**Background**

A rental house for film equipment needs a six-axis robot arm that stands on the floor or on a carriage and moves a cinema camera. Crews use it for fast shots, and for passes repeated exactly so that layers can be combined. The house runs the arms itself, and its own technicians repair them between jobs. It is a premium product, and a day lost on set costs more than a better part.

The maker is a machine-building shop that buys its raw castings. It has no gear grinder, and the volume won't pay for permanent metal casting dies.

**Goals**

- Reach 2.01 m from the vertical turning axis to the wrist centre.
- Carry 16 kg, centred up to 100 mm beyond the tool face and 60 mm off its axis.
- Swing the camera at 5 m/s at full stretch, within 0.5 s of starting.
- Turn at least a full circle at the base.
- Repeat a pass within ±0.1 mm.
- Bear a pull of 970 N along the axis of the tool face.
- If any of the three main axes runs unbraked into its end of travel at full speed, only replaceable parts may suffer.
- Show a light near the camera through a 12-hour day.
- Let technicians change a motor or a damaged stop on site with hand tools.

**Constraints**

- About 100 arms a year.
- At most 300 kg without the camera.
- Fixed base with its sockets, but without mating plugs, within 550 × 450 mm. It stands on four M20 anchors on a 310 mm square.
- Tool face to ISO 9409-1-50-7-M6. The camera has four M4 threads on 56 × 44 mm.
- A separate cabinet takes 400 V three-phase. One power cable and one data cable join it to the arm.
- Sets with dust, smoke and water spray.
- Matt black, without bright reflections.

# The design

**What full stretch asks of the shoulder**

The shoulder axis stands 160 mm ahead of the turning axis. A 980 mm link and a forearm of 860 mm, offset by 150 mm, give 160 + 980 + 873 = 2,013 mm.

The worst steady load is the arm held out level. My mass estimates are 37 kg at 0.45 m, 40 kg at 1.15 m, 15 kg at 1.85 m and the payload at 2.1 m from the shoulder. Together they need about 1,220 Nm. A counterweight on a 0.5 m lever would weigh about 250 kg, which the 300 kg limit rules out, so the motor carries the arm.

A 3.3 kW motor gives 11 Nm. Through a 41:1 cycloidal reducer alone, at 85% efficiency, that makes 383 Nm. A 22:76 spur pair in front raises the ratio to 142:1 and the torque to 1,320 Nm rated, with 3,500 Nm at peak. The margin on holding is only 8%, and it decides much of what follows.

**Turning a full circle with cables inside**

The base axis (A1) uses the same motor and spur pair with a hollow 36.75:1 reducer, for 1,170 Nm rated and 2,900 Nm peak. A motor on the axis would save the gears but block the middle. Standing 98 mm to one side, it leaves room for a cable tube whose acetal liner has a 46 mm bore. Cables round the outside would have to wrap the drum through 370° of travel.

With about 250 kg m² at full stretch, peak torque gives 11.6 rad/s². The wrist reaches 5 m/s (2.5 rad/s) in about 0.22 s.

**Keeping weight away from the wrist**

The elbow (A3) needs about 370 Nm. Its 4.8 Nm motor drives a 121:1 reducer directly and gives 490 Nm.

At the wrist, 16 kg at 253 mm out and 60 mm aside makes 41 Nm. Size 25 strain wave units on A4 and A5 are rated at 51 Nm, which leaves 10 Nm for the swivel's own weight. A6 sees 9.4 Nm and has a size 17 unit of 21 Nm.

Putting the A4 and A5 motors at the wrist would be simpler. It would move 6.4 kg about 1 m outward and add 63 Nm at the shoulder, most of the margin. They sit behind the elbow instead and counter the forearm slightly. Tubes of 19 mm carry their drive to 24:58 spur pairs and two concentric shafts. The A6 motor sits inside the forearm and drives a third shaft through the middle. Mitre pairs turn the corners, and a train of three spur gears leads A6 round the swivel.

The price is a wrist with many gears and no path for a wire. The light therefore has its own cell: 400 mAh at about 19 mA gives some 21 hours.

**Castings for a hundred arms a year**

The link arm milled from solid would start as a billet of about 70 kg, and its closed hollow couldn't be cut. Cored sand castings give closed sections without costly dies. They ask for 1.2° of draft, for stock on bored faces, and for openings that hold and clear the cores.

Link arm, arm housing and wrist housing are aluminium A356. The link casting weighs about 17 kg. In iron with the same walls it would add about 28 kg and 125 Nm, and holding would then exceed the rated torque. Base and column don't load the shoulder, so they are ductile iron. The wrist body and swivel housing are ductile iron too.

On A1 to A3 a round pilot centres each link on its reducer. A dowel in a radial slot only sets the angle, so the two never fight over position. Screws that carry the arm bear on cast aluminium through hardened washers.

The forearm is turned from 6061, with its bearing seats bored in the same piece. Spur gears are 16MnCr5, hobbed to size and case-hardened, with ground bores or bearing seats. As the flanks can't be ground here, the mitre gears are bought as lapped pairs. Motors, reducers, bearings and seals are bought as well.

**Stopping a runaway**

A fixed stop on A1 would end the travel short of a circle by its own width. A cast finger on the column therefore pushes a sliding dog 48 mm either way before it meets resistance.

At 200°/s the axis carries ½ × 250 × 3.49² = 1,520 J. A drive that still pushes at peak torque adds 2,900 Nm × 0.28 rad = 810 J over a 60 mm stroke, so the stop should take about 2,400 J. A rubber block that took 2,400 J in 60 mm would peak near 80 kN if its force rose evenly, and I estimate that the finger yields at about 56 kN. Instead the dog is a die, driven over a solid aluminium rod at a nearly even 40 kN: 40 kN × 60 mm = 2,400 J. The drive's peak push is only 2,900 / 0.216 = 13.4 kN, so it can't creep through. Each floor bolt then has to hold 9.9 kN sideways from the twist alone (40 kN × 0.216 m over four bolts at 0.219 m).

The shoulder and elbow have no room for such a stroke. They get polyurethane buffers, which don't take a full-speed hit. Whether they hold the drives' peak push (3,500 Nm / 0.145 m = 24 kN at the shoulder) has to be worked out.

**Cables, water and the lower housing**

Two harnesses, motor and data, leave one connector plate at the rear. They make half a turn under the deck, rise through the liner, and pass the shoulder and elbow in two outside loops. Split grommets close ports that are large enough for the plugs. The leads let the connector plate come out 150 mm with everything plugged.

The base is open below and drains to the floor, so the resolver board has a gasketed box of its own. O-rings, lip seals, a gasket and liquid sealant close the gear rooms. Castings are painted black and the camera plates anodised.

**Building and repairing it**

1. The main reducers go into the column on the bench. The stop and the cover go onto the base, then the column is lowered on.
2. The main motors, link arm and arm housing follow.
3. The wrist is built apart, because each mitre gear needs a picked shim.
4. The harnesses, oil and camera plates come last.

Motors come off with ordinary screws. The brakes sit in the motors, so the arm has to be propped, and the joint's oil drained, before the shoulder or elbow motor comes off. An arm that slips would fall on the technician, so every arm must come with an adjustable prop that pins to the castings and holds twice the 1,220 Nm at the shoulder and the 370 Nm at the elbow, as the masses are estimates. Where it pins on has to be worked out. Before the A4 or A5 motor comes off, the camera has to come off and the wrist be held, as both would swing down. For the A6 motor the wrist comes off at the arm housing; a hatch reaches its plugs and a port its coupling. Pressed gears and bonded bearings need a bench.

**Check against the brief**

- Reach: met, 2,013 mm.
- Payload: not shown. The 8% to spare at the shoulder rests on estimated masses, and the swivel's weight isn't yet set against the 10 Nm left at A5. Both have to be worked out from the model, and a shortfall needs a stronger drive. Weigh the first castings, as each kilogram that the stronger elbow stop adds takes about 10 of the 100 Nm left.
- Speed: met by calculation. 200°/s gives 7.0 m/s at the wrist, and 5 m/s takes about 0.22 s at peak torque.
- Full circle: met, 370°.
- Repeatability: to be tested. Gear and spline play on A1 alone allow 0.10 mm at full reach if the load reverses, before the reducer's own play. The supplier has to state that, and if the total passes 0.2 mm, A1 needs a tighter reducer.
- 970 N pull: torque met by calculation for short pulls only, as it takes the drives' peak torque. The buyer has to say how long a pull lasts; a steady one needs stronger drives, or brakes proved to hold it. With the wrist bent square at full stretch, the shoulder sees about 3,000 of 3,500 Nm and the elbow about 1,220 of 1,400 Nm. The eight M4 flange screws see 121 N each. The supplier must confirm the bearings of all six reducers.
- Runaway: A1 is to be tested. By calculation the die absorbs a coasting hit, but it needs a press test, and the cast finger has to be checked for cracks after a hit. With the drive still pushing at peak torque almost no margin is left (2,330 of 2,400 J), so the guide needs a longer stroke. As the finger is part of the column, its strength must be proved before release. A2 and A3 miss. I estimate that their buffers take 175 of 1,010 J and 20 of 220 J in the worse direction, so for now only brakes and software limits stop them, and the brief asks for more. Both joints must give up some travel, for which the brief sets no figure, to make room for replaceable stops that take the whole hit with gravity and the drive still pushing. The angle lost and the force on the castings have to be worked out.
- Light: met by calculation, about 21 hours.
- Repair on site: missed for the shoulder and elbow motors, which can't come off safely until the prop and the places where it pins on are worked out. The rest is to be tried on the first arm. The A6 motor is the slow one.
- Mass: not shown yet. The budget is 260 kg, and the pieces as modelled add up to about 273 kg, which leaves 27 kg for the stronger stops, the wires and the oil, all still to be added up.
- Base: met, about 480 × 374 mm, on the given anchors. The tipping load on them, or on a carriage, is still to be calculated.
- Tool face, camera threads and sockets for the two cables: met, with seven M6 threads and a pin hole on 50 mm, M4 screws on 56 × 44 mm, and one power and one data socket. The cabinet isn't part of this design.
- Dust and spray: to be tested.
- Finish: matt black to be judged under set lights.
- Cost: not costed.

The model that follows doesn't yet have the longer stroke at A1, the stronger shoulder and elbow stops or the prop. The last two change the castings, so please don't release it for building until all three are in and the finger's strength is proved.

design.py (build123d, millimetres) builds the pieces and their assembly, and ends with product, the parts list, where each made piece names the folder of its shop programs. Its other words: bodies: what moves as one, the first standing still; joins: how the copies of a body hold; joints: a tree, each at 0 in the pose drawn; stops: copies that meet at the end of a range; couples: gears, screws, belts and cables; followers: pushed along until they touch; order: each copy with the way it comes from, and how far; show: about six seconds of the product at work; stands: false if it is held, hung or bolted down; mounted: what a wall, door or bench holds; pushed: stays until it is moved on; yearly: how many are made in a year; spec: the ratings, loads, sizes and flows of such a product; drives: what moves each axis; tools: tool points with their payload; harnesses: wires and cables with their ends, holds and runs, cut to length. Part 1 of 5:

FILE: design.py
"""Six-axis cinema arm: reach 2.01 m, payload 16 kg, with a camera rig under its flange."""

import math
from dataclasses import dataclass, replace
from functools import cache

from build123d import *


# Axes
SHOULDER_X, SHOULDER_Z = 160, 520
LINK_LENGTH = 980
ELBOW_OFFSET = 150
FOREARM_LENGTH = 860
FLANGE_X = 153
POSE = {"A1": 106, "A2": -141, "A3": 126, "A4": 48, "A5": 105, "A6": 144}
RANGE = {"A1": (-185, 185), "A2": (-185, 65), "A3": (-138, 175), "A4": (-350, 350), "A5": (-130, 130), "A6": (-350, 350)}
SPEED = {"A1": 200, "A2": 175, "A3": 190, "A4": 430, "A5": 430, "A6": 630}
OVERTRAVEL = 1.5  # degrees from each end of the range to the buffer
MASTERING = {"A1": -27, "A2": -90, "A3": 90}  # here, and with the wrist axes at 0, each gauge stands over its notch

# Fits and shop sizes
DRAFT = 1.2
LEAN = math.tan(math.radians(DRAFT))
PRESS = 0.009  # interference of the main pinions' bearings: m5 on the shaft, and on A2 N7 in the housing; the pair of A1 slides in H7
SNUG, FLOAT, BOND = 0.009, 0.01, 0.02  # a small bearing's turning ring is k5 tight; its standing ring slides in H7, or has the gap for retaining compound
PUSH = 0.01  # where no press can back a shaft, its seat is g5, and ring and wheel go on and off by hand
GRIP = {8: 0.01, 15: 0.02, 25: 0.03}  # a gear that shares its seat with a bearing has its bore ground this much under size
DRIVEN = 0.04  # a pin or sleeve that is driven in is this much over its bore
SLIP, WIDE_SLIP = 0.04, 0.15  # a pilot is this much under its bore
DOWEL_SEAT = 10  # the dowel of a main axis is pressed this deep into the reducer's output
SLOT_DEPTH, SLOT_ROOM, SLOT_CORNER = 12, 1, 3.5  # its slot in the casting, with the room at each end
RUN = 0.1  # play between the parts of a bought unit
BACKLASH, FLANK_PLAY = 0.04, 0.01  # a mesh has so many modules of play; a spline, its hub and a keyway each so many millimetres
GAUGE_REACH, LONG_GAUGE_REACH, GAUGE_GAP = 11.5, 60, 1.5  # from a cartridge's seat to the tip of its pin, and from there to the other link
LEAD_IN = 0.5
EDGE_BREAK = 0.3  # the chamfer on the open cut edges of the housings, which are drawn square
SQUEEZE = 0.2  # of O-rings and gaskets
PITCH = {3: 0.5, 4: 0.7, 5: 0.8, 6: 1, 6.35: 1.27, 8: 1.25, 10: 1.5, 12: 1.75, 18: 1.5, 20: 2.5}
CLEARANCE = {3: 3.4, 4: 4.5, 5: 5.5, 6: 6.6, 8: 9, 10: 11, 12: 13.5, 20: 22}
HEAD = {3: 5.5, 4: 7, 5: 8.5, 6: 10, 8: 13, 10: 16, 12: 18}
SOCKET = {3: 2.5, 4: 3, 5: 4, 6: 5, 8: 6, 10: 8, 12: 10}
WASHER = {5: (5.3, 10, 1), 8: (8.4, 16, 1.6), 10: (10.5, 20, 2), 12: (13, 24, 2.5), 20: (21, 37, 3)}  # ISO 7089: bore, outside, thickness
CIRCLIP = {8: (7.6, 0.8, 1.5, 3.2), 15: (14.3, 1, 2.2, 3.6)}  # DIN 471: groove, thickness, width of the back and of the lugs
SNAP_RING = (14.4, 1, 1.75)  # SW 15, a circlip without lugs that passes the shoulder behind a 6802 bearing: groove, thickness, width

# Base
FOOT_FRONT, FOOT_REAR, FOOT_HALF, FOOT_H, FOOT_CORNER = 187, -243, 185, 27, 36
FOOT_RELIEF, BOLT_SQUARE, BOLT_SEAT_Z = 5, 310, 23
ANCHOR_STUB = 4  # the anchor bolts are drawn only so far into the foundation
DRUM_R, DRUM_H, DRUM_WALL, DRUM_RIM = 184, 278, 9, 24  # wall and rim
DECK_Z, DECK_TOP = 166, 196
DRAIN_ANGLE, DRAIN_R, DRAIN_Z, OIL_WAY = 108, 56, 179, 8  # the oil of A1 leaves through the reducer's output and a rib of the deck
BOX_HALF, BOX_TOP, BOX_WALL = 114, 244, 16
EYE_X, EYE_Y = -218, 148
COVER_T, COVER_LIP, COVER_HOLE_R = 1.52, 16, 144
PLATE_T, GASKET_T, THIN_GASKET_T = 4.76, 2, 1
SERVICE_PULL = 150  # the leads let the connector plate come this far out, with everything plugged

# Column
DISC_R, DISC_Z, DISC_TOP = 187, 282, 325
A1_SEAT_Z, A2_SEAT_Y = 232, -40  # faces that the main reducers bear on
GEAR_CASE_R, FILLER_AT = 131, (-18, 68)  # the wall round the A1 pinion, on which the brush strip runs, and the plug over the gear room
CHEEK_R, CHEEK_RIM_Y, CHEEK_Y = 123, 20, 48
MAIN_MODULE, MAIN_PINION, MAIN_WHEEL = 2, 22, 76
MAIN_CENTRES = MAIN_MODULE * (MAIN_PINION + MAIN_WHEEL) / 2
A1_MOTOR_Z, A2_MOTOR_Y, A2_MOTOR_ANGLE = 408, 60, 204
PLUG_HEIGHTS = (607, 446)
FINGER_ROOT, FINGER_IN, FINGER_OUT, FINGER_Z = 90, 209, 227, 266
FINGER_BACK, FINGER_FRONT = 37, 42  # the stop finger's width on the link arm's side and on the motor's
FINGER_TIP, FINGER_TAPER = 15, (284, 320)  # half the width that strikes, and the heights between which the finger narrows to it
CLAMP_X, CLAMP_Z = -25, 320

# Stops. The buffers are renewed after a hit.
A2_STOP_R, A2_BUFFER, A2_BUFFER_SCREW = 145, (40, 65, 33), 51  # width, length and height, and the screw's place along it. The upper one is struck on its end, and has room to give 36 mm
A2_BACKING = (5, 60)  # the lower one has room for 16 mm, so it is struck on its side; the abutment backs this stretch of its length
RELIEF_ANGLE, RELIEF_R, RELIEF_TILT = -36, 175, 20  # the bevel on the disc's rim, into which the link arm swings as the lower buffer gives
STRIKER_R, STRIKER_ANGLES, STRIKER_Y = (124, 162), (-32, -9), -43  # the link arm's cast lug that meets them
CHEEK_BACK = -37
A3_STOP_R, A3_STOP_ANGLE, A3_BUFFER_R, A3_BUFFER_SPAN, A3_BUFFER_H = 104, 185, (92, 118), 36, 31
PIN_D, PIN_L, PIN_SHANK, PIN_DEPTH = 22, 33, 20, 46
DOG_X, DOG_FOOT, DOG_BODY = -216, (31, 40, 9.8), (24, 20)
DOG_LUG, DOG_LUG_Z, DOG_FILLET = (42, 14, 36), 22.5, 2.286  # the lug's width, thickness and top, its underside, and the radius at its root
GUIDE, GUIDE_END, GUIDE_CORNER = (54, 280, 20), 12, 20  # long enough for the dog's free travel and a buffer's stroke each way
A1_BUFFER_D, A1_BUFFER_TIP = 15.875, 14.4  # an A1 buffer is a solid rod, and the dog is a die that is driven over it: 40 kN at the finger over 60 mm
DIE_D, DIE_LAND, DIE_ANGLE, DIE_MOUTH = 14.2, 2, 15, 17  # the throat and its length, the half angle of both cones, and the bore that leads the rod in

# Mastering gauges: how far each stands from its axis
A1_GAUGE_ANGLE, A1_GAUGE_Z, POST_D, POST_SHANK, POST_DEPTH = 160, 294, 12, 8, 14
A2_GAUGE_R, A2_NOTCH_ANGLE, A3_GAUGE_R = 131, -29, 126
A4_GAUGE_R, A5_GAUGE_Y = 67, -50

# Link arm; rows: along, front edge, rear edge, ridge of the inner face
LINK_PARTING, LINK_OUTER, HUB_OUTER = -128, -146, -148
LINK_ROWS = [(0, -102, 102, -84), (90, -95, 94, -82), (180, -81, 85, -74), (275, -66, 78, -72), (375, -56, 74, -73), (480, -49, 70, -77),
             (590, -47, 68, -84), (690, -51, 67, -88), (785, -59, 69, -88), (880, -72, 74, -88), (980, -79, 79, -88)]
LINK_WALL = 13
LINK_PANEL, LINK_PANEL_AT = (108, 30), (244, 41)
SHOULDER_HUB_R, ELBOW_HUB_R = 105, 82
SHOULDER_FACE_Y, ELBOW_FACE_Y, HUB_FLOOR_Y = -76, -71, -104
RECESS = 4  # depth of the pilots of the three main axes
LINK_CLAMPS, LINK_HOSE_Z, HOSE_Y, HOSE_PITCH, HOSE_D = (260, 800), 6, -188, 36, 19

# Arm housing; rows: along, half width, bottom, top, fullness
ARM_ROWS = [(-68, 85, 103, 197, 1), (27, 84, 99, 202, 0.92), (122, 81, 92, 208, 0.8), (217, 75, 84, 215, 0.66), (312, 70, 80, 220, 0.553)]
ARM_REAR, ARM_FRONT = ARM_ROWS[0][0], ARM_ROWS[-1][0]
ARM_WALL, ARM_END_WALL = 10, 18
ELBOW, WEB_HALF = [(0, 0, 98), (16, -6, 97)], 35
SCOOP_FROM, SCOOP_TO, SCOOP_FLOOR = 250, 296, 30
SIDE_BOSSES, SIDE_BOSS_Y, SIDE_BOSS_Z = (184, 232), 82, 124
TOP_LUGS, TOP_LUG_Z = (14, 164), 228
HATCH_X, HATCH_Z, HATCH, HATCH_OPENING, HATCH_GRID = 220, 209, (84, 58), (72, 46, 18), (72, 42)  # hand hole over the plugs of the A6 motor
NAME_PANEL, NAME_PANEL_AT, NAME_PANEL_DEPTH = (110, 26), (188, 169), 1.5
WRIST_PINION, WRIST_WHEEL, WRIST_BACKLASH = 24, 58, 0.07  # module 1; more play than the other meshes, as their centres span a joint
WRIST_CENTRES = (WRIST_PINION + WRIST_WHEEL) / 2

# Forearm and wrist housing, along the A4 axis from the elbow
SEAM, COLLAR_FROM, A4_SEAT, COLLAR_TO = 430, 682, 690, 703
HOUSING_OUTLINE = [(63, SEAM), (59.5, 480), (55, 530), (51, 580), (49.5, 612), (53, 645), (59, COLLAR_FROM), (60, COLLAR_TO)]
BULKHEAD_FROM, BULKHEAD_TO, PILOT = 358, 408, 3
SEAM_GAP = 0.2  # the forearm's pilots bottom first, so that its screws clamp solid metal
GUARD_D, GUARD_BORE, GUARD_SOCKET = 25, 23, 4  # the tubes that keep the wires off the connecting shafts
A5_GEAR_AT, A4_GEAR_AT, WRIST_GEAR_W = 412, 423, 8

# Wrist body and swivel housing, from the wrist centre
NECK_OUTLINE = [(61, -156), (62, -146), (58, -134), (48, -114), (41, -88), (37, -58), (35, -25), (35, 0)]
BARREL_OUTLINE = [(44, -40), (39, -26), (41, -4), (48, 20), (54, 38), (55, 50)]
NECK_FACE, NECK_FLANGE = -146, -136
CAP_Y, CAP_R, CAP_T, A5_SEAT_Y = -66, 50, 8, 50
SWIVEL_BACK, SWIVEL_FACE, COVER_FACE = 88, 102, 119
SWIVEL_R, SWIVEL_END_X, SWIVEL_END_R = 55, 75, 38
SWIVEL_TEETH, IDLER_TEETH = 35, 50  # module 1
KNEE_X = SWIVEL_TEETH + IDLER_TEETH
A6_SEAT_X, FLANGE_T = 128, 10
BAR_R, BAR_L, BAR_W = 18, 21, 7  # the three lit bars

# Camera rig, from the middle of the flange
MOUNT_T, CAMERA_PLATE, TOP_PLATE = 14, (164, 76, 10), (128, 64, 13)
CAMERA_TOP = -MOUNT_T - CAMERA_PLATE[2] - TOP_PLATE[2]
CAMERA_BACK, CAMERA_FRONT, CAMERA_HALF, CAMERA_BOTTOM = -32, 47, 45, -175
LENS_Z, LENS_FRONT, HOOD_FRONT, HOOD_HALF, HOOD_TOP, HOOD_BOTTOM = -86, 160, 210, 108, -24, -146

COLUMN = Pos(0, 0, ANCHOR_STUB) * Rot(0, 0, 180)
BASE = COLUMN * Rot(0, 0, POSE["A1"])
LINK = COLUMN * Pos(SHOULDER_X, 0, SHOULDER_Z) * Rot(0, POSE["A2"], 0)
ARM = LINK * Pos(LINK_LENGTH, 0, 0) * Rot(0, POSE["A3"], 0)
WRIST = ARM * Pos(FOREARM_LENGTH, 0, ELBOW_OFFSET) * Rot(-POSE["A4"], 0, 0)
SWIVEL = WRIST * Rot(0, POSE["A5"], 0)
TOOL = SWIVEL * Pos(FLANGE_X, 0, 0) * Rot(-POSE["A6"], 0, 0) * Rot(0, -90, 0)

X, Y, Z = Vector(1, 0, 0), Vector(0, 1, 0), Vector(0, 0, 1)
ON = (Align.CENTER, Align.CENTER, Align.MIN)
UNDER = (Align.CENTER, Align.CENTER, Align.MAX)


# ---------------------------------------------------------------- features


def facing(normal, x=0, y=0, z=0):
    """The plane through a point that looks along a normal; its x is the piece's x, or its y on a plane across x."""
    return Plane((x, y, z), Y if abs(normal.X) > 0.99 else X, normal)


def polar(radius, angle, centre=(0, 0)):
    return centre[0] + radius * math.cos(math.radians(angle)), centre[1] + radius * math.sin(math.radians(angle))


def circle_of(count, diameter, start=0):
    return tuple(polar(diameter / 2, start + 360 * k / count) for k in range(count))


def grid_of(width, height, centre=(0, 0)):
    return tuple((centre[0] + i * width / 2, centre[1] + j * height / 2) for i, j in ((1, 1), (-1, 1), (-1, -1), (1, -1)))


def side_plane(y):
    """A sketch plane in x and z at that y. It looks along -y."""
    return facing(-Y, y=y)


def radial(angle, radius, along, frame=Plane.XY):
    """A plane that looks outward from the frame's normal, with its x along that axis."""
    out = frame.x_dir * math.cos(math.radians(angle)) + frame.y_dir * math.sin(math.radians(angle))
    return Plane(frame.origin + out * radius + frame.z_dir * along, frame.z_dir, out)


def turn(points, plane=Plane.XY, curve=(), mode=Mode.ADD):
    """Revolves an outline of (radius, height) about the plane's normal; a smooth curve may close it."""
    with BuildSketch(Plane(plane.origin, plane.x_dir, -plane.y_dir)) as outline:
        with BuildLine():
            if curve:
                Spline(*curve)
                Polyline(curve[-1], *points, curve[0])
            else:
                Polyline(*points, close=True)
        make_face()
    revolve(outline.sketch, Axis(plane.origin, plane.z_dir), mode=mode)


def drafted(outline, front, back, mode=Mode.ADD):
    """Draws an outline out of the parting to both sides, with draft."""
    for amount in (front, -back):
        extrude(outline, amount, taper=DRAFT, mode=mode)


def boss(plane, diameter, length, draft=3):
    """A round boss that ends in the plane."""
    with Locations(plane):
        Cone(diameter / 2 + length * math.tan(math.radians(draft)), diameter / 2, length, align=UNDER)


def block(xs, ys, zs, radius=0, axis=Axis.Z, mode=Mode.ADD):
    """A block between limits, with the edges along one axis rounded."""
    with BuildPart(mode=Mode.PRIVATE) as part:
        with Locations((sum(xs) / 2, sum(ys) / 2, sum(zs) / 2)):
            Box(*(abs(b - a) for a, b in (xs, ys, zs)))
        if radius:
            fillet(part.edges().filter_by(axis) if axis else part.edges(), radius)
    add(part.part, mode=mode)


def blend(part, radius):
    """Fillets the corners where the last feature met what was there."""
    fillet(part.edges(Select.NEW), radius)


def rounded(plane, corners, radius):
    with BuildSketch(plane) as outline:
        with BuildLine():
            Polyline(*corners, close=True)
        make_face()
        if radius:
            fillet(outline.vertices(), radius)
    face = outline.sketch.face()
    return face if face.normal_at().dot(plane.z_dir) > 0 else -face


def tangents(circles):
    """Where a band leaves and meets each of the circles (x, y, radius), which are listed anticlockwise."""
    ways = [math.degrees(math.atan2(b[1] - a[1], b[0] - a[0]) - math.acos((a[2] - b[2]) / math.dist(a[:2], b[:2])))
            for a, b in zip(circles, circles[1:] + circles[:1])]
    return [(c, ways[k - 1], ways[k - 1] + (ways[k] - ways[k - 1]) % 360) for k, c in enumerate(circles)]


def band(plane, circles, inset=0):
    """The outline of a band stretched round circles."""
    arcs = [[polar(c[2] - inset, angle, c) for angle in (start, (start + end) / 2, end)] for c, start, end in tangents(circles)]
    with BuildSketch(plane) as outline:
        with BuildLine():
            for arc, following in zip(arcs, arcs[1:] + arcs[:1]):
                ThreePointArc(*arc)
                Line(arc[2], following[0])
        make_face()
    return outline.sketch.face()


def section(x, z0, z1, y0, parting, y1, full, ridge=None):
    """A link's outline across x, widest at the parting. full: 0.55 is round, 1 nearly square; ridge: how far the +y face falls from its crest."""
    middle, edges = (z0 + z1) / 2, []
    for z in (z0, z1):
        for y in (y0, y1):
            out = (y - parting) * (full if ridge is None or y == y0 else 0.6)
            fall = ridge if ridge and y == y1 else 0
            edges.append(Edge.make_bezier((x, parting, z), (x, parting + out, z + math.copysign(2 * LEAN * out, middle - z)),
                                          (x, y - fall, middle + (z - middle) * full), (x, y, middle)))
    return Face(Wire(edges))


@dataclass(frozen=True)
class Holes:
    """A pattern of holes that go into a plane. thread: its depth; sink: a counterbore's diameter and depth; cone: a 90 degree countersink's diameter."""
    plane: Plane
    points: tuple
    d: float
    depth: float
    thread: float = 0
    sink: tuple = ()
    reamed: bool = False
    fine: float = 0
    cone: float = 0

    @property
    def pitch(self):
        return self.fine or PITCH[self.d]

    @property
    def drill(self):
        return round(self.d - self.pitch + 0.01, 1) if self.thread else self.d

    def cut(self):
        for d, depth in ((self.drill, self.depth), (self.d, self.thread), self.sink or (0, 0)):
            if depth:
                with Locations(*self.places()):
                    Cylinder(d / 2, depth, align=UNDER, mode=Mode.SUBTRACT)
        if self.cone:
            with Locations(*self.places()):
                Cone(self.d / 2, self.cone / 2, (self.cone - self.d) / 2, align=UNDER, mode=Mode.SUBTRACT)

    def places(self, down=0):
        return [self.plane.location * Pos(x, y, -down) for x, y in self.points]

    def threads(self):
        return [{"male": False, "d": self.d, "pitch": self.pitch, "from": tuple(a.position), "to": tuple(b.position)}
                for a, b in zip(self.places(), self.places(self.thread))]


def tapped(plane, points, d, thread):
    """Blind tapped holes, drilled three pitches deeper than the thread."""
    return Holes(plane, points, d, thread + math.ceil(3 * PITCH[d]), thread)


def passing(plane, points, screw, depth, sunk=0):
    """Clearance holes for cap screws, counterbored if sunk."""
    return Holes(plane, points, CLEARANCE[screw], depth, sink=(HEAD[screw] + (0.5 if screw < 6 else 1), sunk) if sunk else ())


def plug_hole(plane, depth, spot, points=((0, 0),)):
    """Threads for M10 x 1 screw plugs, drilled on into a gear room. spot: diameter and depth of the face for the sealing ring."""
    return Holes(plane, points, 10, depth, 9 + spot[1], spot, fine=1)


def earth_holes(plane, points, sunk):
    """M5 threads for earth lugs, each in a bare spot face."""
    return Holes(plane, points, 5, sunk + 14, sunk + 11, (20, sunk))


def gauge_hole(plane, sunk=0, depth=12):
    """The thread of a gauge cartridge, through its lug."""
    return Holes(plane, ((0, 0),), 8, sunk + depth, sunk + depth, (14, sunk) if sunk else ())


def gauge_notch(plane):
    """The 90 degree seat whose lowest point the pin of a gauge cartridge finds."""
    return Holes(plane, ((0, 0),), 2, 4, cone=6)


@dataclass(frozen=True)
class Seat:
    """A round recess in a plane. One that fits is bored and has a lead-in."""
    plane: Plane
    d: float
    depth: float
    fit: bool = False

    def cut(self):
        with Locations(self.plane):
            Cylinder(self.d / 2, self.depth, align=UNDER, mode=Mode.SUBTRACT)
            if self.fit:
                Cone(self.d / 2, self.d / 2 + LEAD_IN, LEAD_IN, align=UNDER, mode=Mode.SUBTRACT)


@dataclass(frozen=True)
class Pocket:
    """A milled pocket with round corners whose floor is the plane."""
    plane: Plane
    length: float
    width: float
    radius: float
    height: float

    def cut(self):
        with BuildSketch(self.plane) as floor:
            RectangleRounded(self.length, self.width, self.radius)
        extrude(floor.sketch, self.height, mode=Mode.SUBTRACT)


@dataclass(frozen=True)
class Turned:
    """A stepped round piece along z. Each step is (diameter, the z where it ends), or a cone (diameter, z, end diameter)."""
    start: float
    outside: tuple
    inside: tuple = ()
    edge: float = 0.3

    @property
    def end(self):
        return self.outside[-1][1]

    def side(self, steps, out):
        """The outline of the outside (out = 1) or the bore (out = -1), with every proud corner chamfered."""
        radii = [(s[0] / 2, s[-1] / 2 if len(s) > 2 else s[0] / 2) for s in steps]
        ends, points = [self.start, *(s[1] for s in steps)], []
        for k, (r0, r1) in enumerate(radii):
            for r, z, way, other in ((r0, ends[k], 1, radii[k - 1][1] if k else None), (r1, ends[k + 1], -1, radii[k + 1][0] if k + 1 < len(radii) else None)):
                proud = r > 0 and r0 == r1 and (other is None or out * (r - other) > 2 * self.edge)
                corner = [(r - out * self.edge, z), (r, z + way * self.edge)][::way] if proud else [(r, z)]
                points += [p for p in corner if p not in points[-1:]]
        return points

    def revolve(self, plane=Plane.XY):
        turn(self.side(self.outside, 1) + self.side(self.inside or ((0, self.end),), -1)[::-1], plane)


@dataclass(frozen=True)
class Key:
    """A DIN 6885 parallel key on the +x side of a shaft: its size, the shaft's diameter and the z of its middle."""
    size: float
    length: float
    shaft: float
    z: float

    @property
    def seat(self):
        return Plane((self.shaft / 2 - 0.6 * self.size, 0, self.z), Z, X)

    @property
    def top(self):
        return self.shaft / 2 + self.size / 2

    def cut_seat(self):
        with BuildSketch(self.seat) as slot:
            SlotOverall(self.length, self.size)
        extrude(slot.sketch, self.size, mode=Mode.SUBTRACT)

    def cut_way(self, z0, z1):
        block((0, self.top), (-(self.size + FLANK_PLAY) / 2, (self.size + FLANK_PLAY) / 2), (z0, z1), mode=Mode.SUBTRACT)


@dataclass(frozen=True)
class Teeth:
    """Involute teeth from z0 to z1, with one tooth on +x. A spline has a 25 or 30 degree pressure angle and shortened tips."""
    module: float
    count: int
    z0: float
    z1: float
    angle: float = 20
    addendum: float = 1
    play: float = BACKLASH

    @property
    def backlash(self):
        return self.play / 2 * self.module if self.addendum == 1 else FLANK_PLAY

    @property
    def tip(self):
        return self.module * (self.count + 2 * self.addendum)

    @property
    def root(self):
        return self.module * (self.count - 2.5)

    def flank(self, low, high, thinner, steps=2):
        """Points (radius, degrees from the middle of the tooth) up one flank, between two diameters."""
        pitch_r, angle = self.module * self.count / 2, math.radians(self.angle)
        base = pitch_r * math.cos(angle)
        half = (math.pi * self.module / 2 - thinner) / 2 / pitch_r + math.tan(angle) - angle
        first = max(low / 2, base)
        rolls = [(r, math.acos(base / r)) for r in (first + (high / 2 - first) * k / steps for k in range(steps + 1))]
        return [(r, math.degrees(half - math.tan(roll) + roll)) for r, roll in rolls]

    def cut(self):
        flank, step = self.flank(self.root, self.tip + 0.1, self.backlash), 360 / self.count
        sides = [[polar(r, a) for r, a in flank], [polar(r, step - a) for r, a in flank]]
        feet = [polar(self.root / 2, flank[0][1]), polar(self.root / 2, step - flank[0][1])]
        with BuildSketch(mode=Mode.PRIVATE) as gap:
            with BuildLine():
                for side in sides:
                    ThreePointArc(*side)
                Polyline(sides[0][0], *(feet if flank[0][0] > self.root / 2 else ()), sides[1][0])
                Polyline(sides[0][2], polar(self.tip / 2 + self.module, step / 2), sides[1][2])
            make_face()
        with BuildSketch(Plane.XY.offset(self.z0)) as gaps:
            with PolarLocations(0, self.count):
                add(gap.sketch)
        extrude(gaps.sketch, self.z1 - self.z0, dir=Z, mode=Mode.SUBTRACT)

    @property
    def hub_bore(self):
        return round(self.module * (self.count - 1), 1)

    def hub_outline(self):
        """The corners of the broached hole that takes this spline."""
        flank = self.flank(self.hub_bore - 0.2, self.tip + 0.3, -FLANK_PLAY, 4)
        tooth = [(r, -a) for r, a in flank] + flank[::-1]
        return [polar(r, a + 360 * k / self.count) for k in range(self.count) for r, a in tooth]

    def cut_hub(self, z0, z1):
        extrude(rounded(Plane.XY.offset(z0), self.hub_outline(), 0), z1 - z0, mode=Mode.SUBTRACT)




@dataclass(frozen=True, eq=False)
class Reducer:
    """z = 0 is the face of the case's flange that bears on the housing; the output looks along +z."""
    name: str
    ratio: float
    kg: float
    flange: tuple  # diameter, thickness
    body: tuple  # pilot diameter, length behind the flange, z of its front
    hub: tuple  # the output's diameter, z of its face, diameter of that face
    seal: tuple  # outside diameter, width
    case_screws: tuple  # count, circle, size, depth of the counterbore
    hub_screws: tuple  # count, circle, size, depth of the thread
    shaft: Turned
    dowel: float = 0

    @property
    def case_points(self):
        return circle_of(*self.case_screws[:2], 180 / self.case_screws[0])

    @property
    def hub_points(self):
        return circle_of(*self.hub_screws[:2], 180 / self.hub_screws[0])

    @property
    def dowel_point(self):
        return ((self.hub_screws[1] / 2, 0),)

    def dowel_slot(self, floor):
        """The radial slot in a pilot's floor that takes the output's dowel: the pilot alone centres the link, and the dowel only clocks it."""
        bottom = Plane(floor.location * Pos(*self.dowel_point[0], -SLOT_DEPTH))
        return Pocket(bottom, self.dowel + 2 * SLOT_ROOM, self.dowel + SLIP, SLOT_CORNER, SLOT_DEPTH)

    @property
    def case_holes(self):
        return passing(Plane.XY.offset(self.flange[1]), self.case_points, self.case_screws[2], self.flange[1], self.case_screws[3])

    @property
    def hub_holes(self):
        return Holes(Plane.XY.offset(self.hub[1]), self.hub_points, self.hub_screws[2], self.hub_screws[3], self.hub_screws[3])


@dataclass(frozen=True, eq=False)
class Motor:
    """z = 0 is the flange's face; the body stands on +z and the shaft looks along -z."""
    name: str
    kg: float
    size: float
    flat: float  # width of each side, between the corner notches
    length: float
    flange: float
    spigot: tuple  # diameter, length
    screws: tuple  # circle, size
    cap: tuple  # diameter, height
    spline: Teeth  # None for a keyed shaft
    sockets: tuple  # planes of the mouths of the power and the resolver socket

    @property
    def points(self):
        return circle_of(4, self.screws[0], 45)

    @property
    def holes(self):
        return passing(Plane.XY.offset(self.flange), self.points, self.screws[1], self.flange)


MAIN_REDUCER = Reducer("hollow cycloidal reducer, 238 mm flange, 36.75:1, 1176 N m", 36.75, 19.5, (238, 18), (198, 44, 30), (170, 40, 170), (190, 10),
                       (12, 218, 10, 0), (10, 136, 12, 24), Turned(-61, ((68 + DRIVEN, -47), (72, 10)), ((60, 10),), LEAD_IN), 10)
A2_REDUCER = replace(MAIN_REDUCER, name="cycloidal reducer, 238 mm flange, 41:1, 1600 N m", ratio=41, kg=22.1, shaft=replace(MAIN_REDUCER.shaft, inside=()))
A3_REDUCER = Reducer("cycloidal reducer, 182 mm flange, 121:1, 600 N m", 121, 8.9, (182, 16), (152, 34, 28), (124, 40, 124), (144, 9),
                     (12, 168, 8, 0), (10, 92, 10, 20), Turned(-58, ((26, 30),), ((13, -30), (0, 30)), LEAD_IN), 8)
A4_REDUCER = Reducer("strain wave reducer size 25, 50:1, 51 N m, hollow, cup behind the flange", 50, 2, (108, 13), (74, 24, 13), (66, 24, 108), (76, 4),
                     (8, 98, 5, 0), (6, 98, 5, 10), Turned(-42, ((38, 21),), ((25, -24), (20, 21))))
A5_REDUCER = Reducer("strain wave reducer size 25, 50:1, 51 N m, hollow", 50, 2.1, (110, 37), (84, 10, 37), (76, 41, 76), (86, 6),
                     (8, 98, 5, 20), (8, 62, 5, 12), Turned(-22, ((15 + SNUG, -12), (30, 38)), ((11, 38),)))
A6_REDUCER = Reducer("strain wave reducer size 17, 50:1, 21 N m", 50, 0.68, (76, 13), (58, 18, 13), (50, 15, 50), (56, 4),
                     (8, 66, 4, 4.5), (8, 41, 4, 9), Turned(-32, ((8 + SNUG, -22), (20, 10))))

MAIN_SPLINE = Teeth(1, 16, -30, -8, 30, 0.5)  # the motors' splines are ISO 4156, 30 degrees, centred on their flanks
ELBOW_SPLINE = Teeth(1, 14, -34, -12, 30, 0.5)
WRIST_SPLINE = Teeth(0.75, 18, -20, -6, 30, 0.5)
PINION_SPLINE = Teeth(0.8, 17, 0, 14, 25, 0.8)  # between two made pieces; the hobs go to 25 degrees
MAIN_MOTOR = Motor("AC servo motor 400 V 3.3 kW, 11 N m, with 24 V brake and resolver", 12.5, 128, 88, 227, 12, (110, 6), (145, 8), (34, 23), MAIN_SPLINE,
                   tuple(facing(X, 74, y, 205) for y in (-20, 20)))
A3_MOTOR = Motor("AC servo motor 400 V 1.5 kW, 4.8 N m, with 24 V brake and resolver", 7, 100, 66, 174, 10, (80, 6), (115, 8), (44, 14), ELBOW_SPLINE,
                 tuple(facing(X, 84, y, 144) for y in (-20, 20)))
WRIST_MOTOR = Motor("AC servo motor 400 V 0.6 kW, 1 N m, 9000 rpm, with 24 V brake and resolver", 3.2, 80, 54, 164, 7, (60, 3), (90, 5), (44, 4), WRIST_SPLINE,
                    tuple(facing(-Z, 62, y, 116) for y in (-15, 15)))
A6_MOTOR = Motor("AC servo motor 400 V 0.4 kW, 0.64 N m, with 24 V brake and resolver", 1.3, 55, 38, 112, 6, (40, 2), (63, 3), (12, 1),
                 None, tuple(facing(Z, -14, y, 121) for y in (-9.5, 9.5)))

MAIN_TEETH = Teeth(MAIN_MODULE, MAIN_WHEEL, -61, -47)
MAIN_KEY = Key(4, 12, 68, -54)
A5_INPUT_KEY = Key(2, 6, 15, -17)
A6_INPUT_KEY = Key(2, 6, 8, -27)
A4_CASE_POINTS = tuple(polar(A4_REDUCER.case_screws[1] / 2, 90 * k + side) for k in range(4) for side in (-14, 14))
A4_CASE_THREADS = Holes(facing(-Z), A4_CASE_POINTS, 5, 11, 11)


# ---------------------------------------------------------------- castings

BOX_FACE = facing(-X, FOOT_REAR, 0, (FOOT_H + BOX_TOP) / 2)
PLATE_SIZE = (2 * BOX_HALF - 4, BOX_TOP - FOOT_H - 4)
PLATE_POINTS = grid_of(2 * BOX_HALF - 18, 124) + grid_of(100, PLATE_SIZE[1] - 14)
GUIDE_POINTS = tuple(point for span in (72, 160, 192) for point in grid_of(40, span))
BRACKET_POINTS = ((-9, -40), (9, -40))
BASE_BRACKET = Plane((0, 90, DECK_Z), X, -Z)
DRUM_BORE = DRUM_R - DRUM_WALL
DRAIN_FACE, DRAIN_RING = radial(DRAIN_ANGLE, DRUM_R - 1, DRAIN_Z), 13
POST_ANGLE, POST_R = A1_GAUGE_ANGLE - MASTERING["A1"], DISC_R - GAUGE_REACH - GAUGE_GAP - POST_D / 2
BASE_CUTS = {
    "side relief": Pocket(facing(-Z, -20, 0, FOOT_RELIEF), 200, 2 * FOOT_HALF + 24, 10, FOOT_RELIEF),
    "end relief": Pocket(facing(-Z, (FOOT_FRONT + FOOT_REAR) / 2, 0, FOOT_RELIEF), FOOT_FRONT - FOOT_REAR + 24, 196, 10, FOOT_RELIEF),
    "reducer pilot": Seat(facing(Z, z=DECK_TOP), MAIN_REDUCER.hub[0] + SLIP, RECESS, True),
    "reducer screws": passing(facing(-Z, z=DECK_Z), MAIN_REDUCER.hub_points, 12, DECK_TOP - DECK_Z),
    "dowel slot": MAIN_REDUCER.dowel_slot(facing(Z, z=DECK_TOP - RECESS)),
    "drain holes": Holes(facing(Z, z=DECK_TOP - 6), circle_of(4, 250, 45), 6.8, DECK_TOP - 6 - DECK_Z),
    "oil way": Holes(facing(Z, z=DECK_TOP - RECESS), (polar(DRAIN_R, DRAIN_ANGLE),), OIL_WAY, DECK_TOP - RECESS - DRAIN_Z, sink=(DRAIN_RING, 1.6)),
    "oil drain": Holes(DRAIN_FACE.offset(2), ((0, 0),), 18, DRUM_R + 1.5 - DRAIN_R + OIL_WAY / 2, 17, (32, 2)),
    "gauge post": Holes(facing(Z, z=DRUM_H), (polar(POST_R, POST_ANGLE),), POST_SHANK, POST_DEPTH + 2, reamed=True),
    "floor bolts": Holes(facing(Z, z=FOOT_H), grid_of(BOLT_SQUARE, BOLT_SQUARE), CLEARANCE[20], FOOT_H, sink=(40, FOOT_H - BOLT_SEAT_Z)),
    "eye bolts": Holes(facing(Z, z=FOOT_H), ((EYE_X, -EYE_Y), (EYE_X, EYE_Y)), 12, FOOT_H, FOOT_H, (32, FOOT_H - BOLT_SEAT_Z)),
    "cover screws": tapped(facing(Z, z=DRUM_H), circle_of(5, 336), 5, 11),
    "guide screws": tapped(facing(Z, DOG_X, 0, BOX_TOP), GUIDE_POINTS, 6, 13),
    "plate screws": tapped(BOX_FACE, PLATE_POINTS, 5, 12),
    "bracket screws": tapped(BASE_BRACKET, BRACKET_POINTS, 5, 12),
    "earth screws": tapped(facing(-Z, z=DECK_Z), tuple(polar(128, a) for a in (130, 150, 215)), 5, 12),
}


def roof(height, half, up):
    """Trims a flat face to the draft that it needs each side of the parting at y = 0."""
    fall = up * half * LEAN
    wedge = rounded(Plane.YZ, [(-half, height - fall), (0, height), (half, height - fall), (half, height + up * 20), (-half, height + up * 20)], 0)
    extrude(wedge, 300, both=True, mode=Mode.SUBTRACT)


@cache
def base_blank():
    with BuildPart() as blank:
        with BuildSketch() as foot:
            Polygon((FOOT_FRONT, 0), (FOOT_FRONT - FOOT_HALF * LEAN, FOOT_HALF), (FOOT_REAR, FOOT_HALF), (FOOT_REAR, 0), align=None)
            fillet(foot.vertices().group_by(Axis.Y)[-1], FOOT_CORNER)
        extrude(amount=FOOT_H + 1)
        roof(FOOT_H, FOOT_HALF + 5, 1)
        fillet([e for e in blank.edges() if e.bounding_box().min.Z > 20 and e.center().Y > 1], 4)
        mirror(about=Plane.XZ)
        Cylinder(DRUM_R, DRUM_H, align=ON)
        block((FOOT_REAR, -120), (-BOX_HALF, BOX_HALF), (0, BOX_TOP))
        fillet(blank.edges(Select.NEW).filter_by(Axis.Z).group_by(Axis.X)[-1], 20)
    return blank.part


@cache
def base_core():
    """The rooms above and below the deck, and the connector housing."""
    with BuildPart() as core:
        rim, web = DRUM_R - DRUM_RIM, DECK_TOP - 6
        turn([(0, -10), (DRUM_BORE, -10), (DRUM_BORE, DECK_Z - 4), (DRUM_BORE - 8, DECK_Z + 4), (142, DECK_Z + 4), (138, DECK_Z), (42, DECK_Z), (31, DECK_Z + 12),
              (31, DECK_TOP), (96, DECK_TOP), (102, web), (DRUM_BORE - 8, web), (DRUM_BORE, web + 8), (DRUM_BORE, DRUM_H - 30), (rim, DRUM_H - 20),
              (rim, DRUM_H + 10), (0, DRUM_H + 10)])
        inner = BOX_HALF - BOX_WALL
        block((FOOT_REAR - 10, -DRUM_R - 2), (-inner, inner), (FOOT_H + BOX_WALL, BOX_TOP - 24), 10, Axis.X)
        block((FOOT_REAR, -100), (-inner, inner), (FOOT_H + BOX_WALL, DECK_Z - 8), 10, Axis.X)
        with Locations(DRAIN_FACE * Pos(1, 0)):  # the rib round the oil drain
            Box(28, 30, DRUM_R - 90, align=UNDER, mode=Mode.SUBTRACT)
    return core.part


def casting(blank, core, cuts):
    """A casting as it leaves the machine shop: its blank, less the core, less everything that is machined."""
    with BuildPart() as part:
        add(blank)
        add(core, mode=Mode.SUBTRACT)
        for feature in cuts.values():
            feature.cut()
    return part.part


def make_base():
    return casting(base_blank(), base_core(), BASE_CUTS)


SHOULDER = (SHOULDER_X, SHOULDER_Z)
A2_MOTOR_X, A2_MOTOR_Z = polar(MAIN_CENTRES, A2_MOTOR_ANGLE, SHOULDER)
CHEEK = [(*SHOULDER, CHEEK_R), (A2_MOTOR_X, A2_MOTOR_Z, 76), (112, 412, 54)]
A1_SEAT, A2_SEAT = facing(-Z, z=A1_SEAT_Z), facing(-Y, SHOULDER_X, A2_SEAT_Y, SHOULDER_Z)
A1_MOTOR_SEAT, A2_MOTOR_SEAT = facing(Z, -MAIN_CENTRES, 0, A1_MOTOR_Z), facing(Y, A2_MOTOR_X, A2_MOTOR_Y, A2_MOTOR_Z)
A2_BLOWS = [facing(-Y, SHOULDER_X, CHEEK_BACK, SHOULDER_Z).location * Rot(0, 0, face - end + side * OVERTRAVEL) * Pos(A2_STOP_R, 0)
            for face, end, side in zip(STRIKER_ANGLES[::-1], RANGE["A2"], (1, -1))]  # where the striker meets each buffer, with x outward from the axis
A2_BUFFERS = [A2_BLOWS[0], A2_BLOWS[1] * Pos(-A2_BUFFER[0] / 2, -A2_BUFFER[0] / 2) * Rot(0, 0, -90)]
A2_GAUGE_X, A2_GAUGE_Z = polar(A2_GAUGE_R, A2_NOTCH_ANGLE - MASTERING["A2"], SHOULDER)
LUG_Y = 4
PLUG_FACE = facing(Y, SHOULDER_X, CHEEK_Y, 0)
GEAR_ROOM = 3 - MAIN_TEETH.z0
A1_PINION_END, A2_PINION_END = A1_MOTOR_Z - A1_SEAT_Z + MAIN_TEETH.z1 + 1, A2_MOTOR_Y - A2_SEAT_Y + MAIN_TEETH.z1 + 1
PINION_FACE, PINION_COLLAR = 16, 6
TUBE_D, TUBE_TOP = 58, 308


def on_cheek(place, x, y):
    """The column's x and z of a point of a buffer."""
    point = (place * Pos(x, y)).position
    return point.X, point.Z


def drive_cuts(axis, seat, motor_seat, pinion_end, ring_play):
    """What one main drive needs in the column."""
    spigot, length = MAIN_MOTOR.spigot
    return {
        f"{axis} reducer seat": Seat(seat, MAIN_REDUCER.body[0], MAIN_REDUCER.body[1] + 2, True),
        f"{axis} gear room": Seat(seat, MAIN_TEETH.tip + 6, GEAR_ROOM),
        f"{axis} case screws": tapped(seat, MAIN_REDUCER.case_points, 10, 20),
        f"{axis} motor seat": Seat(motor_seat, spigot, length + 1, True),
        f"{axis} bearing seat": Seat(motor_seat.offset(-length - 1), 52 + ring_play, pinion_end - PINION_FACE - PINION_COLLAR - length - 1, True),
        f"{axis} pinion room": Holes(motor_seat, ((0, 0),), 50, pinion_end + 2),
        f"{axis} motor screws": tapped(motor_seat, MAIN_MOTOR.points, 8, 13),
    }

COLUMN_CUTS = {
    **drive_cuts("A1", A1_SEAT, A1_MOTOR_SEAT, A1_PINION_END, FLOAT),
    **drive_cuts("A2", A2_SEAT, A2_MOTOR_SEAT, A2_PINION_END, -PRESS),
    "tube seat": Seat(A1_SEAT.offset(-GEAR_ROOM), TUBE_D, TUBE_TOP - A1_SEAT_Z - GEAR_ROOM, True),
    "buffer screws": tapped(side_plane(CHEEK_BACK), tuple(on_cheek(place, 0, A2_BUFFER_SCREW) for place in A2_BUFFERS), 8, 14),
    "oil plugs": Holes(PLUG_FACE, tuple((0, -z) for z in PLUG_HEIGHTS), 18, 44, 17, (34, 2)),
    "clamp seat": Pocket(facing(Z, CLAMP_X, HOSE_Y, CLAMP_Z), 40, 84, 7, 8),
    "clamp screw": tapped(facing(Z, CLAMP_X, HOSE_Y, CLAMP_Z), ((0, 0),), 8, 18),
    "tooling holes": passing(facing(Z, z=DISC_TOP), tuple(polar(150, a) for a in (135, 220, 320)), 6, 20),
    "fork threads": Holes(facing(Y, 0, DISC_R + 1, 302), ((-58, 0), (58, 0)), 12, 18, 14),
    "bracket threads": tapped(facing(Y, -MAIN_CENTRES, 56, 357), ((-9, 0), (9, 0)), 6, 10),
    "wall thread": tapped(facing(Y, 73, CHEEK_Y - 4, 363), ((0, 0),), 5, 8),
    "earth screws": earth_holes(facing(Z, z=DISC_TOP), ((76, -100), (-72, -102)), 3.5),
    "A1 vent": plug_hole(facing(-X, -144, 0, 372), 24, (15, 2)),
    "A1 filler": plug_hole(facing(Z, *FILLER_AT, DISC_TOP), 31, (15, 3)),  # the oil stands 32 below its mouth, so that it has room to swell
    "A1 gauge": gauge_hole(radial(A1_GAUGE_ANGLE, DISC_R, A1_GAUGE_Z)),
    "A2 gauge": gauge_hole(facing(Y, A2_GAUGE_X, LUG_Y, A2_GAUGE_Z), LUG_Y - STRIKER_Y - GAUGE_GAP - GAUGE_REACH, 7),
}


@cache
def column_blank():
    with BuildPart() as blank:
        with BuildSketch(Plane.XY.offset(DISC_Z)):  # the disc, with its pads
            Circle(DISC_R)
            Polygon((0, 0), (180, 0), (177, 91), (91, 177), (0, 177), align=None)
            Polygon((-79, 0), (79, 0), (75, DISC_R + 1), (-75, DISC_R + 1), align=None)
            Polygon((CLAMP_X + 24, 0), (CLAMP_X - 24, 0), (CLAMP_X - 19, HOSE_Y - 36), (CLAMP_X + 19, HOSE_Y - 36), align=None)
        extrude(amount=DISC_TOP - DISC_Z)
        roof(DISC_TOP, 230, 1)
        roof(DISC_Z, 230, -1)
        with Locations(radial(RELIEF_ANGLE, RELIEF_R, DISC_TOP).location * Rot(0, RELIEF_TILT, 0)):
            Box(80, 140, 20, align=ON, mode=Mode.SUBTRACT)
        flange = MAIN_REDUCER.flange[0] / 2 + 2  # carries the A1 reducer and houses its gears
        turn([(0, A1_SEAT_Z), (flange, A1_SEAT_Z), (flange, DISC_Z - 22), (GEAR_CASE_R, DISC_Z - 12), (GEAR_CASE_R, DISC_Z + 10), (0, DISC_Z + 10)])
        parting = side_plane(0)
        drafted(band(parting, CHEEK), -CHEEK_BACK, CHEEK_RIM_Y)
        boss(A2_SEAT, 2 * flange - 1, 4)
        loft([band(side_plane(y), CHEEK, inset) for y, inset in ((CHEEK_RIM_Y, CHEEK_RIM_Y * LEAN), (CHEEK_RIM_Y + 5, 5))])
        turn([(0, CHEEK_Y), (0, CHEEK_RIM_Y), (CHEEK_R - 7, CHEEK_RIM_Y)], facing(Y, SHOULDER_X, 0, SHOULDER_Z),
             [(CHEEK_R - 7, CHEEK_RIM_Y + 4), (85, 37), (45, 45), (10, CHEEK_Y)])
        neck = [(150, 312), (150, 400), (70, 470), (2, 470), (-26, 390), (-90, 390), (-90, 312)]
        drafted(rounded(parting, neck, 8), 14, CHEEK_RIM_Y - 2)
        wall = [(92, 314), (122, 410), (70, 466), (5, 466), (-23, 387), (-88, 387), (-88, 314)]
        drafted(rounded(parting, wall, 6), 10, CHEEK_Y - 4)
        drafted(rounded(parting, grid_of(130, 130, (A2_MOTOR_X, A2_MOTOR_Z)), 12), 4, A2_MOTOR_Y)
        drafted(rounded(parting, grid_of(92, 86, (-MAIN_CENTRES, 356)), 0), 48, 48)
        on_disc = blank.edges().filter_by_position(Axis.Z, DISC_TOP - 2, DISC_TOP)
        fillet([e for e in on_disc if abs(e.center().Y) > 1 and math.hypot(e.center().X, e.center().Y) < 160], 8)
        drafted(rounded(parting, grid_of(126, 30, (-MAIN_CENTRES, A1_MOTOR_Z - 9)), 3), 62, 62)
        block((-170, -30), (-70, 70), (A1_MOTOR_Z, A1_MOTOR_Z + 10), mode=Mode.SUBTRACT)
        extrude(rounded(parting, grid_of(40, 34, (-MAIN_CENTRES, 358)), 6), -56, taper=DRAFT)
        finger = [(FINGER_ROOT, 366), (200, 355), (FINGER_OUT, 341), (FINGER_OUT, FINGER_Z), (FINGER_IN, FINGER_Z), (FINGER_IN, 321), (196, 330), (FINGER_ROOT, 339)]
        drafted(rounded(parting, finger, 3), FINGER_BACK, FINGER_FRONT)
        for side in (-1, 1):
            cheek = [(FINGER_TIP, FINGER_Z - 1), (FINGER_TIP, FINGER_TAPER[0]), (FINGER_FRONT + 1, FINGER_TAPER[1]), (FINGER_FRONT + 1, FINGER_Z - 1)]
            extrude(rounded(facing(X, FINGER_IN - 2), [(side * y, z) for y, z in cheek], 0), FINGER_OUT - FINGER_IN + 4, mode=Mode.SUBTRACT)
        drafted(band(parting, [(269, 449, 14), (247, 477, 30)]), -CHEEK_BACK, LUG_Y)  # the two lugs of the cheek; the upper one holds the gauge of A2
        drafted(rounded(parting, [(180, 590), (252, 590), (252, 635), (241, 635), (241, 645), (180, 645)], 3), -CHEEK_BACK, LUG_Y)
        half, back = A2_BUFFER[0] / 2, A2_BUFFER[1] + CHEEK_BACK * LEAN
        upper = [on_cheek(A2_BUFFERS[0], x, back) for x in (-half, half)]
        lower = [on_cheek(A2_BUFFERS[1], half + CHEEK_BACK * LEAN, y) for y in A2_BACKING[::-1]]
        drafted(rounded(parting, [*upper, (4, 432), (50, 376), *lower, (72, 412)], 2.5), A2_BUFFER[2] - CHEEK_BACK, LUG_Y)  # backs both buffers of A2
        for z in PLUG_HEIGHTS:
            boss(facing(Y, SHOULDER_X, CHEEK_Y, z), 32, 26)
    return blank.part


def cable_well():
    with BuildPart() as well:
        drafted(rounded(side_plane(0), grid_of(62, 76, (0, 350)), 8), 70, 27)
        drafted(rounded(side_plane(0), [(0, 336), (84, 336), (100, 392), (62, 428), (12, 428), (0, 400)], 8), 7, 26)
        drafted(rounded(side_plane(0), [(-2, 334), (80, 334), (80, 352), (46, 370), (6, 420), (-2, 420)], 3), 50, 10)
    return well.part


@cache
def column_core():
    """The rooms of both main drives and the cable well, with stock on every face that is bored."""
    with BuildPart() as core:
        body, gear = MAIN_REDUCER.body[0] / 2 - 3, MAIN_TEETH.tip / 2
        room = [(0, 10), (body, 10), (body, 1 - MAIN_REDUCER.body[1]), (gear, 1 - MAIN_REDUCER.body[1]), (gear, 3 - GEAR_ROOM), (0, 3 - GEAR_ROOM)]
        for seat, motor, end in ((A1_SEAT, A1_MOTOR_SEAT, A1_PINION_END), (A2_SEAT, A2_MOTOR_SEAT, A2_PINION_END)):
            turn(room, seat)
            turn([(0, 10), (21, 10), (21, -end), (0, -end)], motor)
        turn([(GEAR_CASE_R + 1, DISC_Z - 10), (DISC_R - 10, DISC_Z - 10), (DISC_R - 10, 302), (DISC_R - 15, 307), (GEAR_CASE_R + 6, 307), (GEAR_CASE_R + 1, 302)])
        turn([(0, 280), (26, 280), (26, 320), (0, 320)])
        add(cable_well())
    return core.part


def make_column():
    return casting(column_blank(), column_core(), COLUMN_CUTS)


SHOULDER_FACE, ELBOW_FACE = facing(Y, 0, SHOULDER_FACE_Y), facing(Y, LINK_LENGTH, ELBOW_FACE_Y)
HUBS = {"shoulder": (SHOULDER_FACE, SHOULDER_HUB_R, MAIN_REDUCER), "elbow": (ELBOW_FACE, ELBOW_HUB_R, A3_REDUCER)}
STOP_PIN_AT, ELBOW_BOSS_Y = polar(A3_STOP_R, A3_STOP_ANGLE, (LINK_LENGTH, 0)), -86.5
STRIKER_FLARE = 0.55  # degrees that each face of the lug loses to draft on its way to the buffers
STRIKER = [polar(STRIKER_R[i], STRIKER_ANGLES[j] + (2 * j - 1) * STRIKER_FLARE) for i, j in ((0, 0), (1, 0), (1, 1), (0, 1))]
LINK_BRACKETS = [facing(-Y, x, HUB_OUTER, LINK_HOSE_Z) for x in LINK_CLAMPS]
LINK_EARTHS = tapped(facing(-Y, 0, HUB_OUTER, -8), ((LINK_CLAMPS[0] + 100, 0), (LINK_CLAMPS[1] - 100, 0)), 5, 11)
HUB_RIM = 22


def cover_points(hub_r):
    return circle_of(4, 2 * hub_r - 30, 45)


def hub_cuts(name, face, hub_r, reducer):
    x, screw = face.origin.X, reducer.hub_screws[2]
    return {
        f"{name} pilot": Seat(face, reducer.hub[0] + SLIP, RECESS, True),
        f"{name} dowel slot": reducer.dowel_slot(face.offset(-RECESS)),
        f"{name} screws": Holes(facing(-Y, x, HUB_FLOOR_Y - 3), reducer.hub_points, CLEARANCE[screw], face.origin.Y - HUB_FLOOR_Y + 3, sink=(WASHER[screw][1] + 1, 3)),
        f"{name} cover screws": tapped(facing(-Y, x, HUB_OUTER), cover_points(hub_r), 5, 11),
    }


LINK_CUTS = {
    **hub_cuts("shoulder", *HUBS["shoulder"]),
    **hub_cuts("elbow", *HUBS["elbow"]),
    "stop pin": Holes(ELBOW_FACE, (polar(A3_STOP_R, -A3_STOP_ANGLE),), PIN_SHANK, PIN_DEPTH + 3, reamed=True),
    "A2 notch": replace(gauge_notch(facing(Y, y=STRIKER_Y)), points=(polar(A2_GAUGE_R, -A2_NOTCH_ANGLE),)),
    "A3 notch": replace(gauge_notch(facing(Y, LINK_LENGTH, ELBOW_BOSS_Y)), points=(polar(A3_GAUGE_R, -A3_STOP_ANGLE),)),
    "tooling holes": passing(facing(-Y, LINK_LENGTH / 2, HUB_FLOOR_Y - 3), grid_of(LINK_LENGTH, 36), 6, 40),
    "lower bracket screws": tapped(LINK_BRACKETS[0], BRACKET_POINTS, 5, 10.5),
    "upper bracket screws": tapped(LINK_BRACKETS[1], BRACKET_POINTS, 5, 10.5),
    "earth screws": LINK_EARTHS,
}


def link_sections(rows, wall):
    return [section(x, z0 + wall, z1 - wall, LINK_OUTER + wall, LINK_PARTING, crest - wall, 0.9, 0.36 * (crest - wall - LINK_PARTING)) for x, z0, z1, crest in rows]


@cache
def link_blank():
    with BuildPart() as blank:
        beam = loft(link_sections(LINK_ROWS, 0))
        with BuildPart(mode=Mode.SUBTRACT):  # the sunk panel for the maker's name
            extrude(rounded(side_plane(SHOULDER_FACE_Y + 6), grid_of(*LINK_PANEL, LINK_PANEL_AT), 3), 36, taper=DRAFT)
            add(Pos(0, -NAME_PANEL_DEPTH) * beam, mode=Mode.SUBTRACT)
        for face, hub_r, _ in HUBS.values():
            x, high, low = face.origin.X, face.origin.Y - LINK_PARTING, HUB_OUTER - LINK_PARTING
            turn([(0, low), (hub_r - 6, low), (hub_r - 2, low + 2), (hub_r - 0.3, low + 6), (hub_r, 0), (hub_r - high * LEAN, high), (0, high)], facing(Y, x, LINK_PARTING))
        parting = side_plane(LINK_PARTING)
        pad = [(*STOP_PIN_AT, 17), (*polar(ELBOW_HUB_R - 18, A3_STOP_ANGLE, (LINK_LENGTH, 0)), 34)]
        extrude(band(parting, pad), LINK_PARTING - ELBOW_FACE_Y, taper=DRAFT)  # carries the stop pin of A3
        drafted(rounded(parting, STRIKER, 4), 4, STRIKER_Y - LINK_PARTING)
        boss(facing(Y, 850, ELBOW_BOSS_Y, -6), 26, 18, 20)
        for place in LINK_EARTHS.places():
            boss(place, 20, 8, 10)
        for plane in LINK_BRACKETS:  # pads for the hose brackets
            extrude(rounded(side_plane(LINK_PARTING), grid_of(44, 30, (plane.origin.X, LINK_HOSE_Z - 37)), 6), LINK_PARTING - HUB_OUTER, taper=3)
    return blank.part


@cache
def link_core():
    """The hollow of the beam and the screw wells of both hubs."""
    with BuildPart() as core:
        ends = [(x, -50, 50, HUB_FLOOR_Y + 7) for x in (40, 100, LINK_LENGTH - 80, LINK_LENGTH - 30)]
        loft(link_sections([*ends[:2], *LINK_ROWS[2:-2], *ends[2:]], LINK_WALL), ruled=True)
        Holes(side_plane(HUB_OUTER), (STOP_PIN_AT,), PIN_SHANK + 18, 80).cut()  # metal round the stop pin
        for name in ("lower bracket screws", "upper bracket screws", "earth screws"):  # pads that keep these holes blind
            replace(LINK_CUTS[name], d=20, depth=19, thread=0).cut()
        for face, hub_r, *_ in HUBS.values():
            well = hub_r - HUB_RIM
            turn([(0, HUB_OUTER - 10), (well, HUB_OUTER - 10), (well, HUB_FLOOR_Y - 6), (well - 3, HUB_FLOOR_Y - 3), (0, HUB_FLOOR_Y - 3)], facing(Y, face.origin.X))
    return core.part


def make_link_arm():
    return casting(link_blank(), link_core(), LINK_CUTS)


A3_SEAT, A3_MOTOR_SEAT = facing(-Y, y=-WEB_HALF), facing(Y, y=WEB_HALF)
A3_POST_ANGLE = A3_STOP_ANGLE + sum(RANGE["A3"]) / 2 - 180
A3_POST, A3_GAUGE = polar(A3_STOP_R, A3_POST_ANGLE), polar(A3_GAUGE_R, A3_STOP_ANGLE + MASTERING["A3"])
HATCH_SEAT = facing(Z, HATCH_X, 0, HATCH_Z)
REAR_SEATS = {"A4": facing(-X, ARM_REAR, WRIST_CENTRES, ELBOW_OFFSET), "A5": facing(-X, ARM_REAR, -WRIST_CENTRES, ELBOW_OFFSET)}
ARM_FACE = facing(X, ARM_FRONT, 0, ELBOW_OFFSET)
ARM_PILOT, ARM_POINTS, ARM_DOWEL_R = 128, circle_of(4, 116, 45), 57
PORTS = {"inlet": facing(-Y, 220, -76, 122), "side outlet": facing(Y, 136, 62, 88), "rear outlet": facing(-X, ARM_REAR, 0, 86.5)}
PORT_D, SIDE_PORT_D, PORT_DEPTH = 40, 36, 8  # the motor plugs pass them, and split grommets close them
ARM_CUTS = {
    "reducer seat": Seat(A3_SEAT, A3_REDUCER.body[0], A3_REDUCER.body[1] + 4, True),
    "case screws": tapped(A3_SEAT, A3_REDUCER.case_points, 8, 18),
    "stop pin": Holes(A3_SEAT, (A3_POST,), PIN_SHANK, PIN_DEPTH + 3, reamed=True),
    "A3 gauge": gauge_hole(facing(Y, A3_GAUGE[0], LUG_Y, A3_GAUGE[1]), LUG_Y - ELBOW_BOSS_Y - GAUGE_GAP - LONG_GAUGE_REACH, 10),
    "A3 motor seat": Seat(A3_MOTOR_SEAT, A3_MOTOR.spigot[0], A3_MOTOR.spigot[1] + 1, True),
    "oil plugs": Holes(A3_MOTOR_SEAT, ((0, -60), (0, 60)), 10, 34, 9, fine=1),
    "A3 motor screws": tapped(A3_MOTOR_SEAT, A3_MOTOR.points, 8, 18),
    **{f"{axis} motor seat": Seat(plane, WRIST_MOTOR.spigot[0], WRIST_MOTOR.spigot[1] + 1, True) for axis, plane in REAR_SEATS.items()},
    **{f"{axis} shaft hole": Holes(plane, ((0, 0),), GUARD_D + WIDE_SLIP, ARM_END_WALL + 2) for axis, plane in REAR_SEATS.items()},
    **{f"{axis} motor screws": tapped(plane, WRIST_MOTOR.points, 5, 11) for axis, plane in REAR_SEATS.items()},
    "forearm pilot": Seat(ARM_FACE, ARM_PILOT, PILOT, True),
    "forearm screws": passing(ARM_FACE, ARM_POINTS, 8, ARM_FRONT - SCOOP_TO + 1),
    "forearm dowel": Holes(ARM_FACE.offset(-PILOT), ((0, -ARM_DOWEL_R),), 6, 9, reamed=True),
    "hatch seat": Pocket(HATCH_SEAT, HATCH[0] + 2, 110, 10, 14),
    "hatch": Pocket(HATCH_SEAT.offset(-16), *HATCH_OPENING, 16),
    "hatch screws": tapped(HATCH_SEAT, grid_of(*HATCH_GRID), 5, 8.5),
    **{f"scoop {2 * i + j + 1}": Pocket(facing(Y * side, (SCOOP_FROM + SCOOP_TO) / 2, side * SCOOP_FLOOR, ELBOW_OFFSET + up * 50.5), SCOOP_TO - SCOOP_FROM, 50, 7, 45)
       for i, side in enumerate((1, -1)) for j, up in enumerate((1, -1))},
    "accessory threads": tapped(facing(Y, 0, SIDE_BOSS_Y, SIDE_BOSS_Z), tuple((x, 0) for x in SIDE_BOSSES), 8, 10),
    "lug threads": tapped(facing(Z, z=TOP_LUG_Z + 1), tuple((x, 0) for x in TOP_LUGS), 8, 13),
    "earth screw": earth_holes(facing(-Y, 280, -80, 160), ((0, 0),), 2),
    "inlet": Holes(PORTS["inlet"].offset(2), ((0, 0),), PORT_D, 44, sink=(PORT_D + 10, 2)),
    "side outlet": Holes(PORTS["side outlet"].offset(16), ((0, 0),), SIDE_PORT_D, 62, sink=(SIDE_PORT_D + 10, 16)),
    "rear outlet": Holes(PORTS["rear outlet"].offset(20), ((0, 0),), PORT_D, 40, sink=(PORT_D + 10, 20)),
}


def stop_relief(wall):
    """Room under the tube for the link arm's stop pin to swing through."""
    radius = A3_STOP_R + PIN_D / 2 + 5 + wall
    turn([(0, -3 - wall), (radius - 6, -3 - wall), (radius, 3 - wall), (radius + 9, 60), (0, 60)], A3_SEAT, mode=Mode.SUBTRACT)
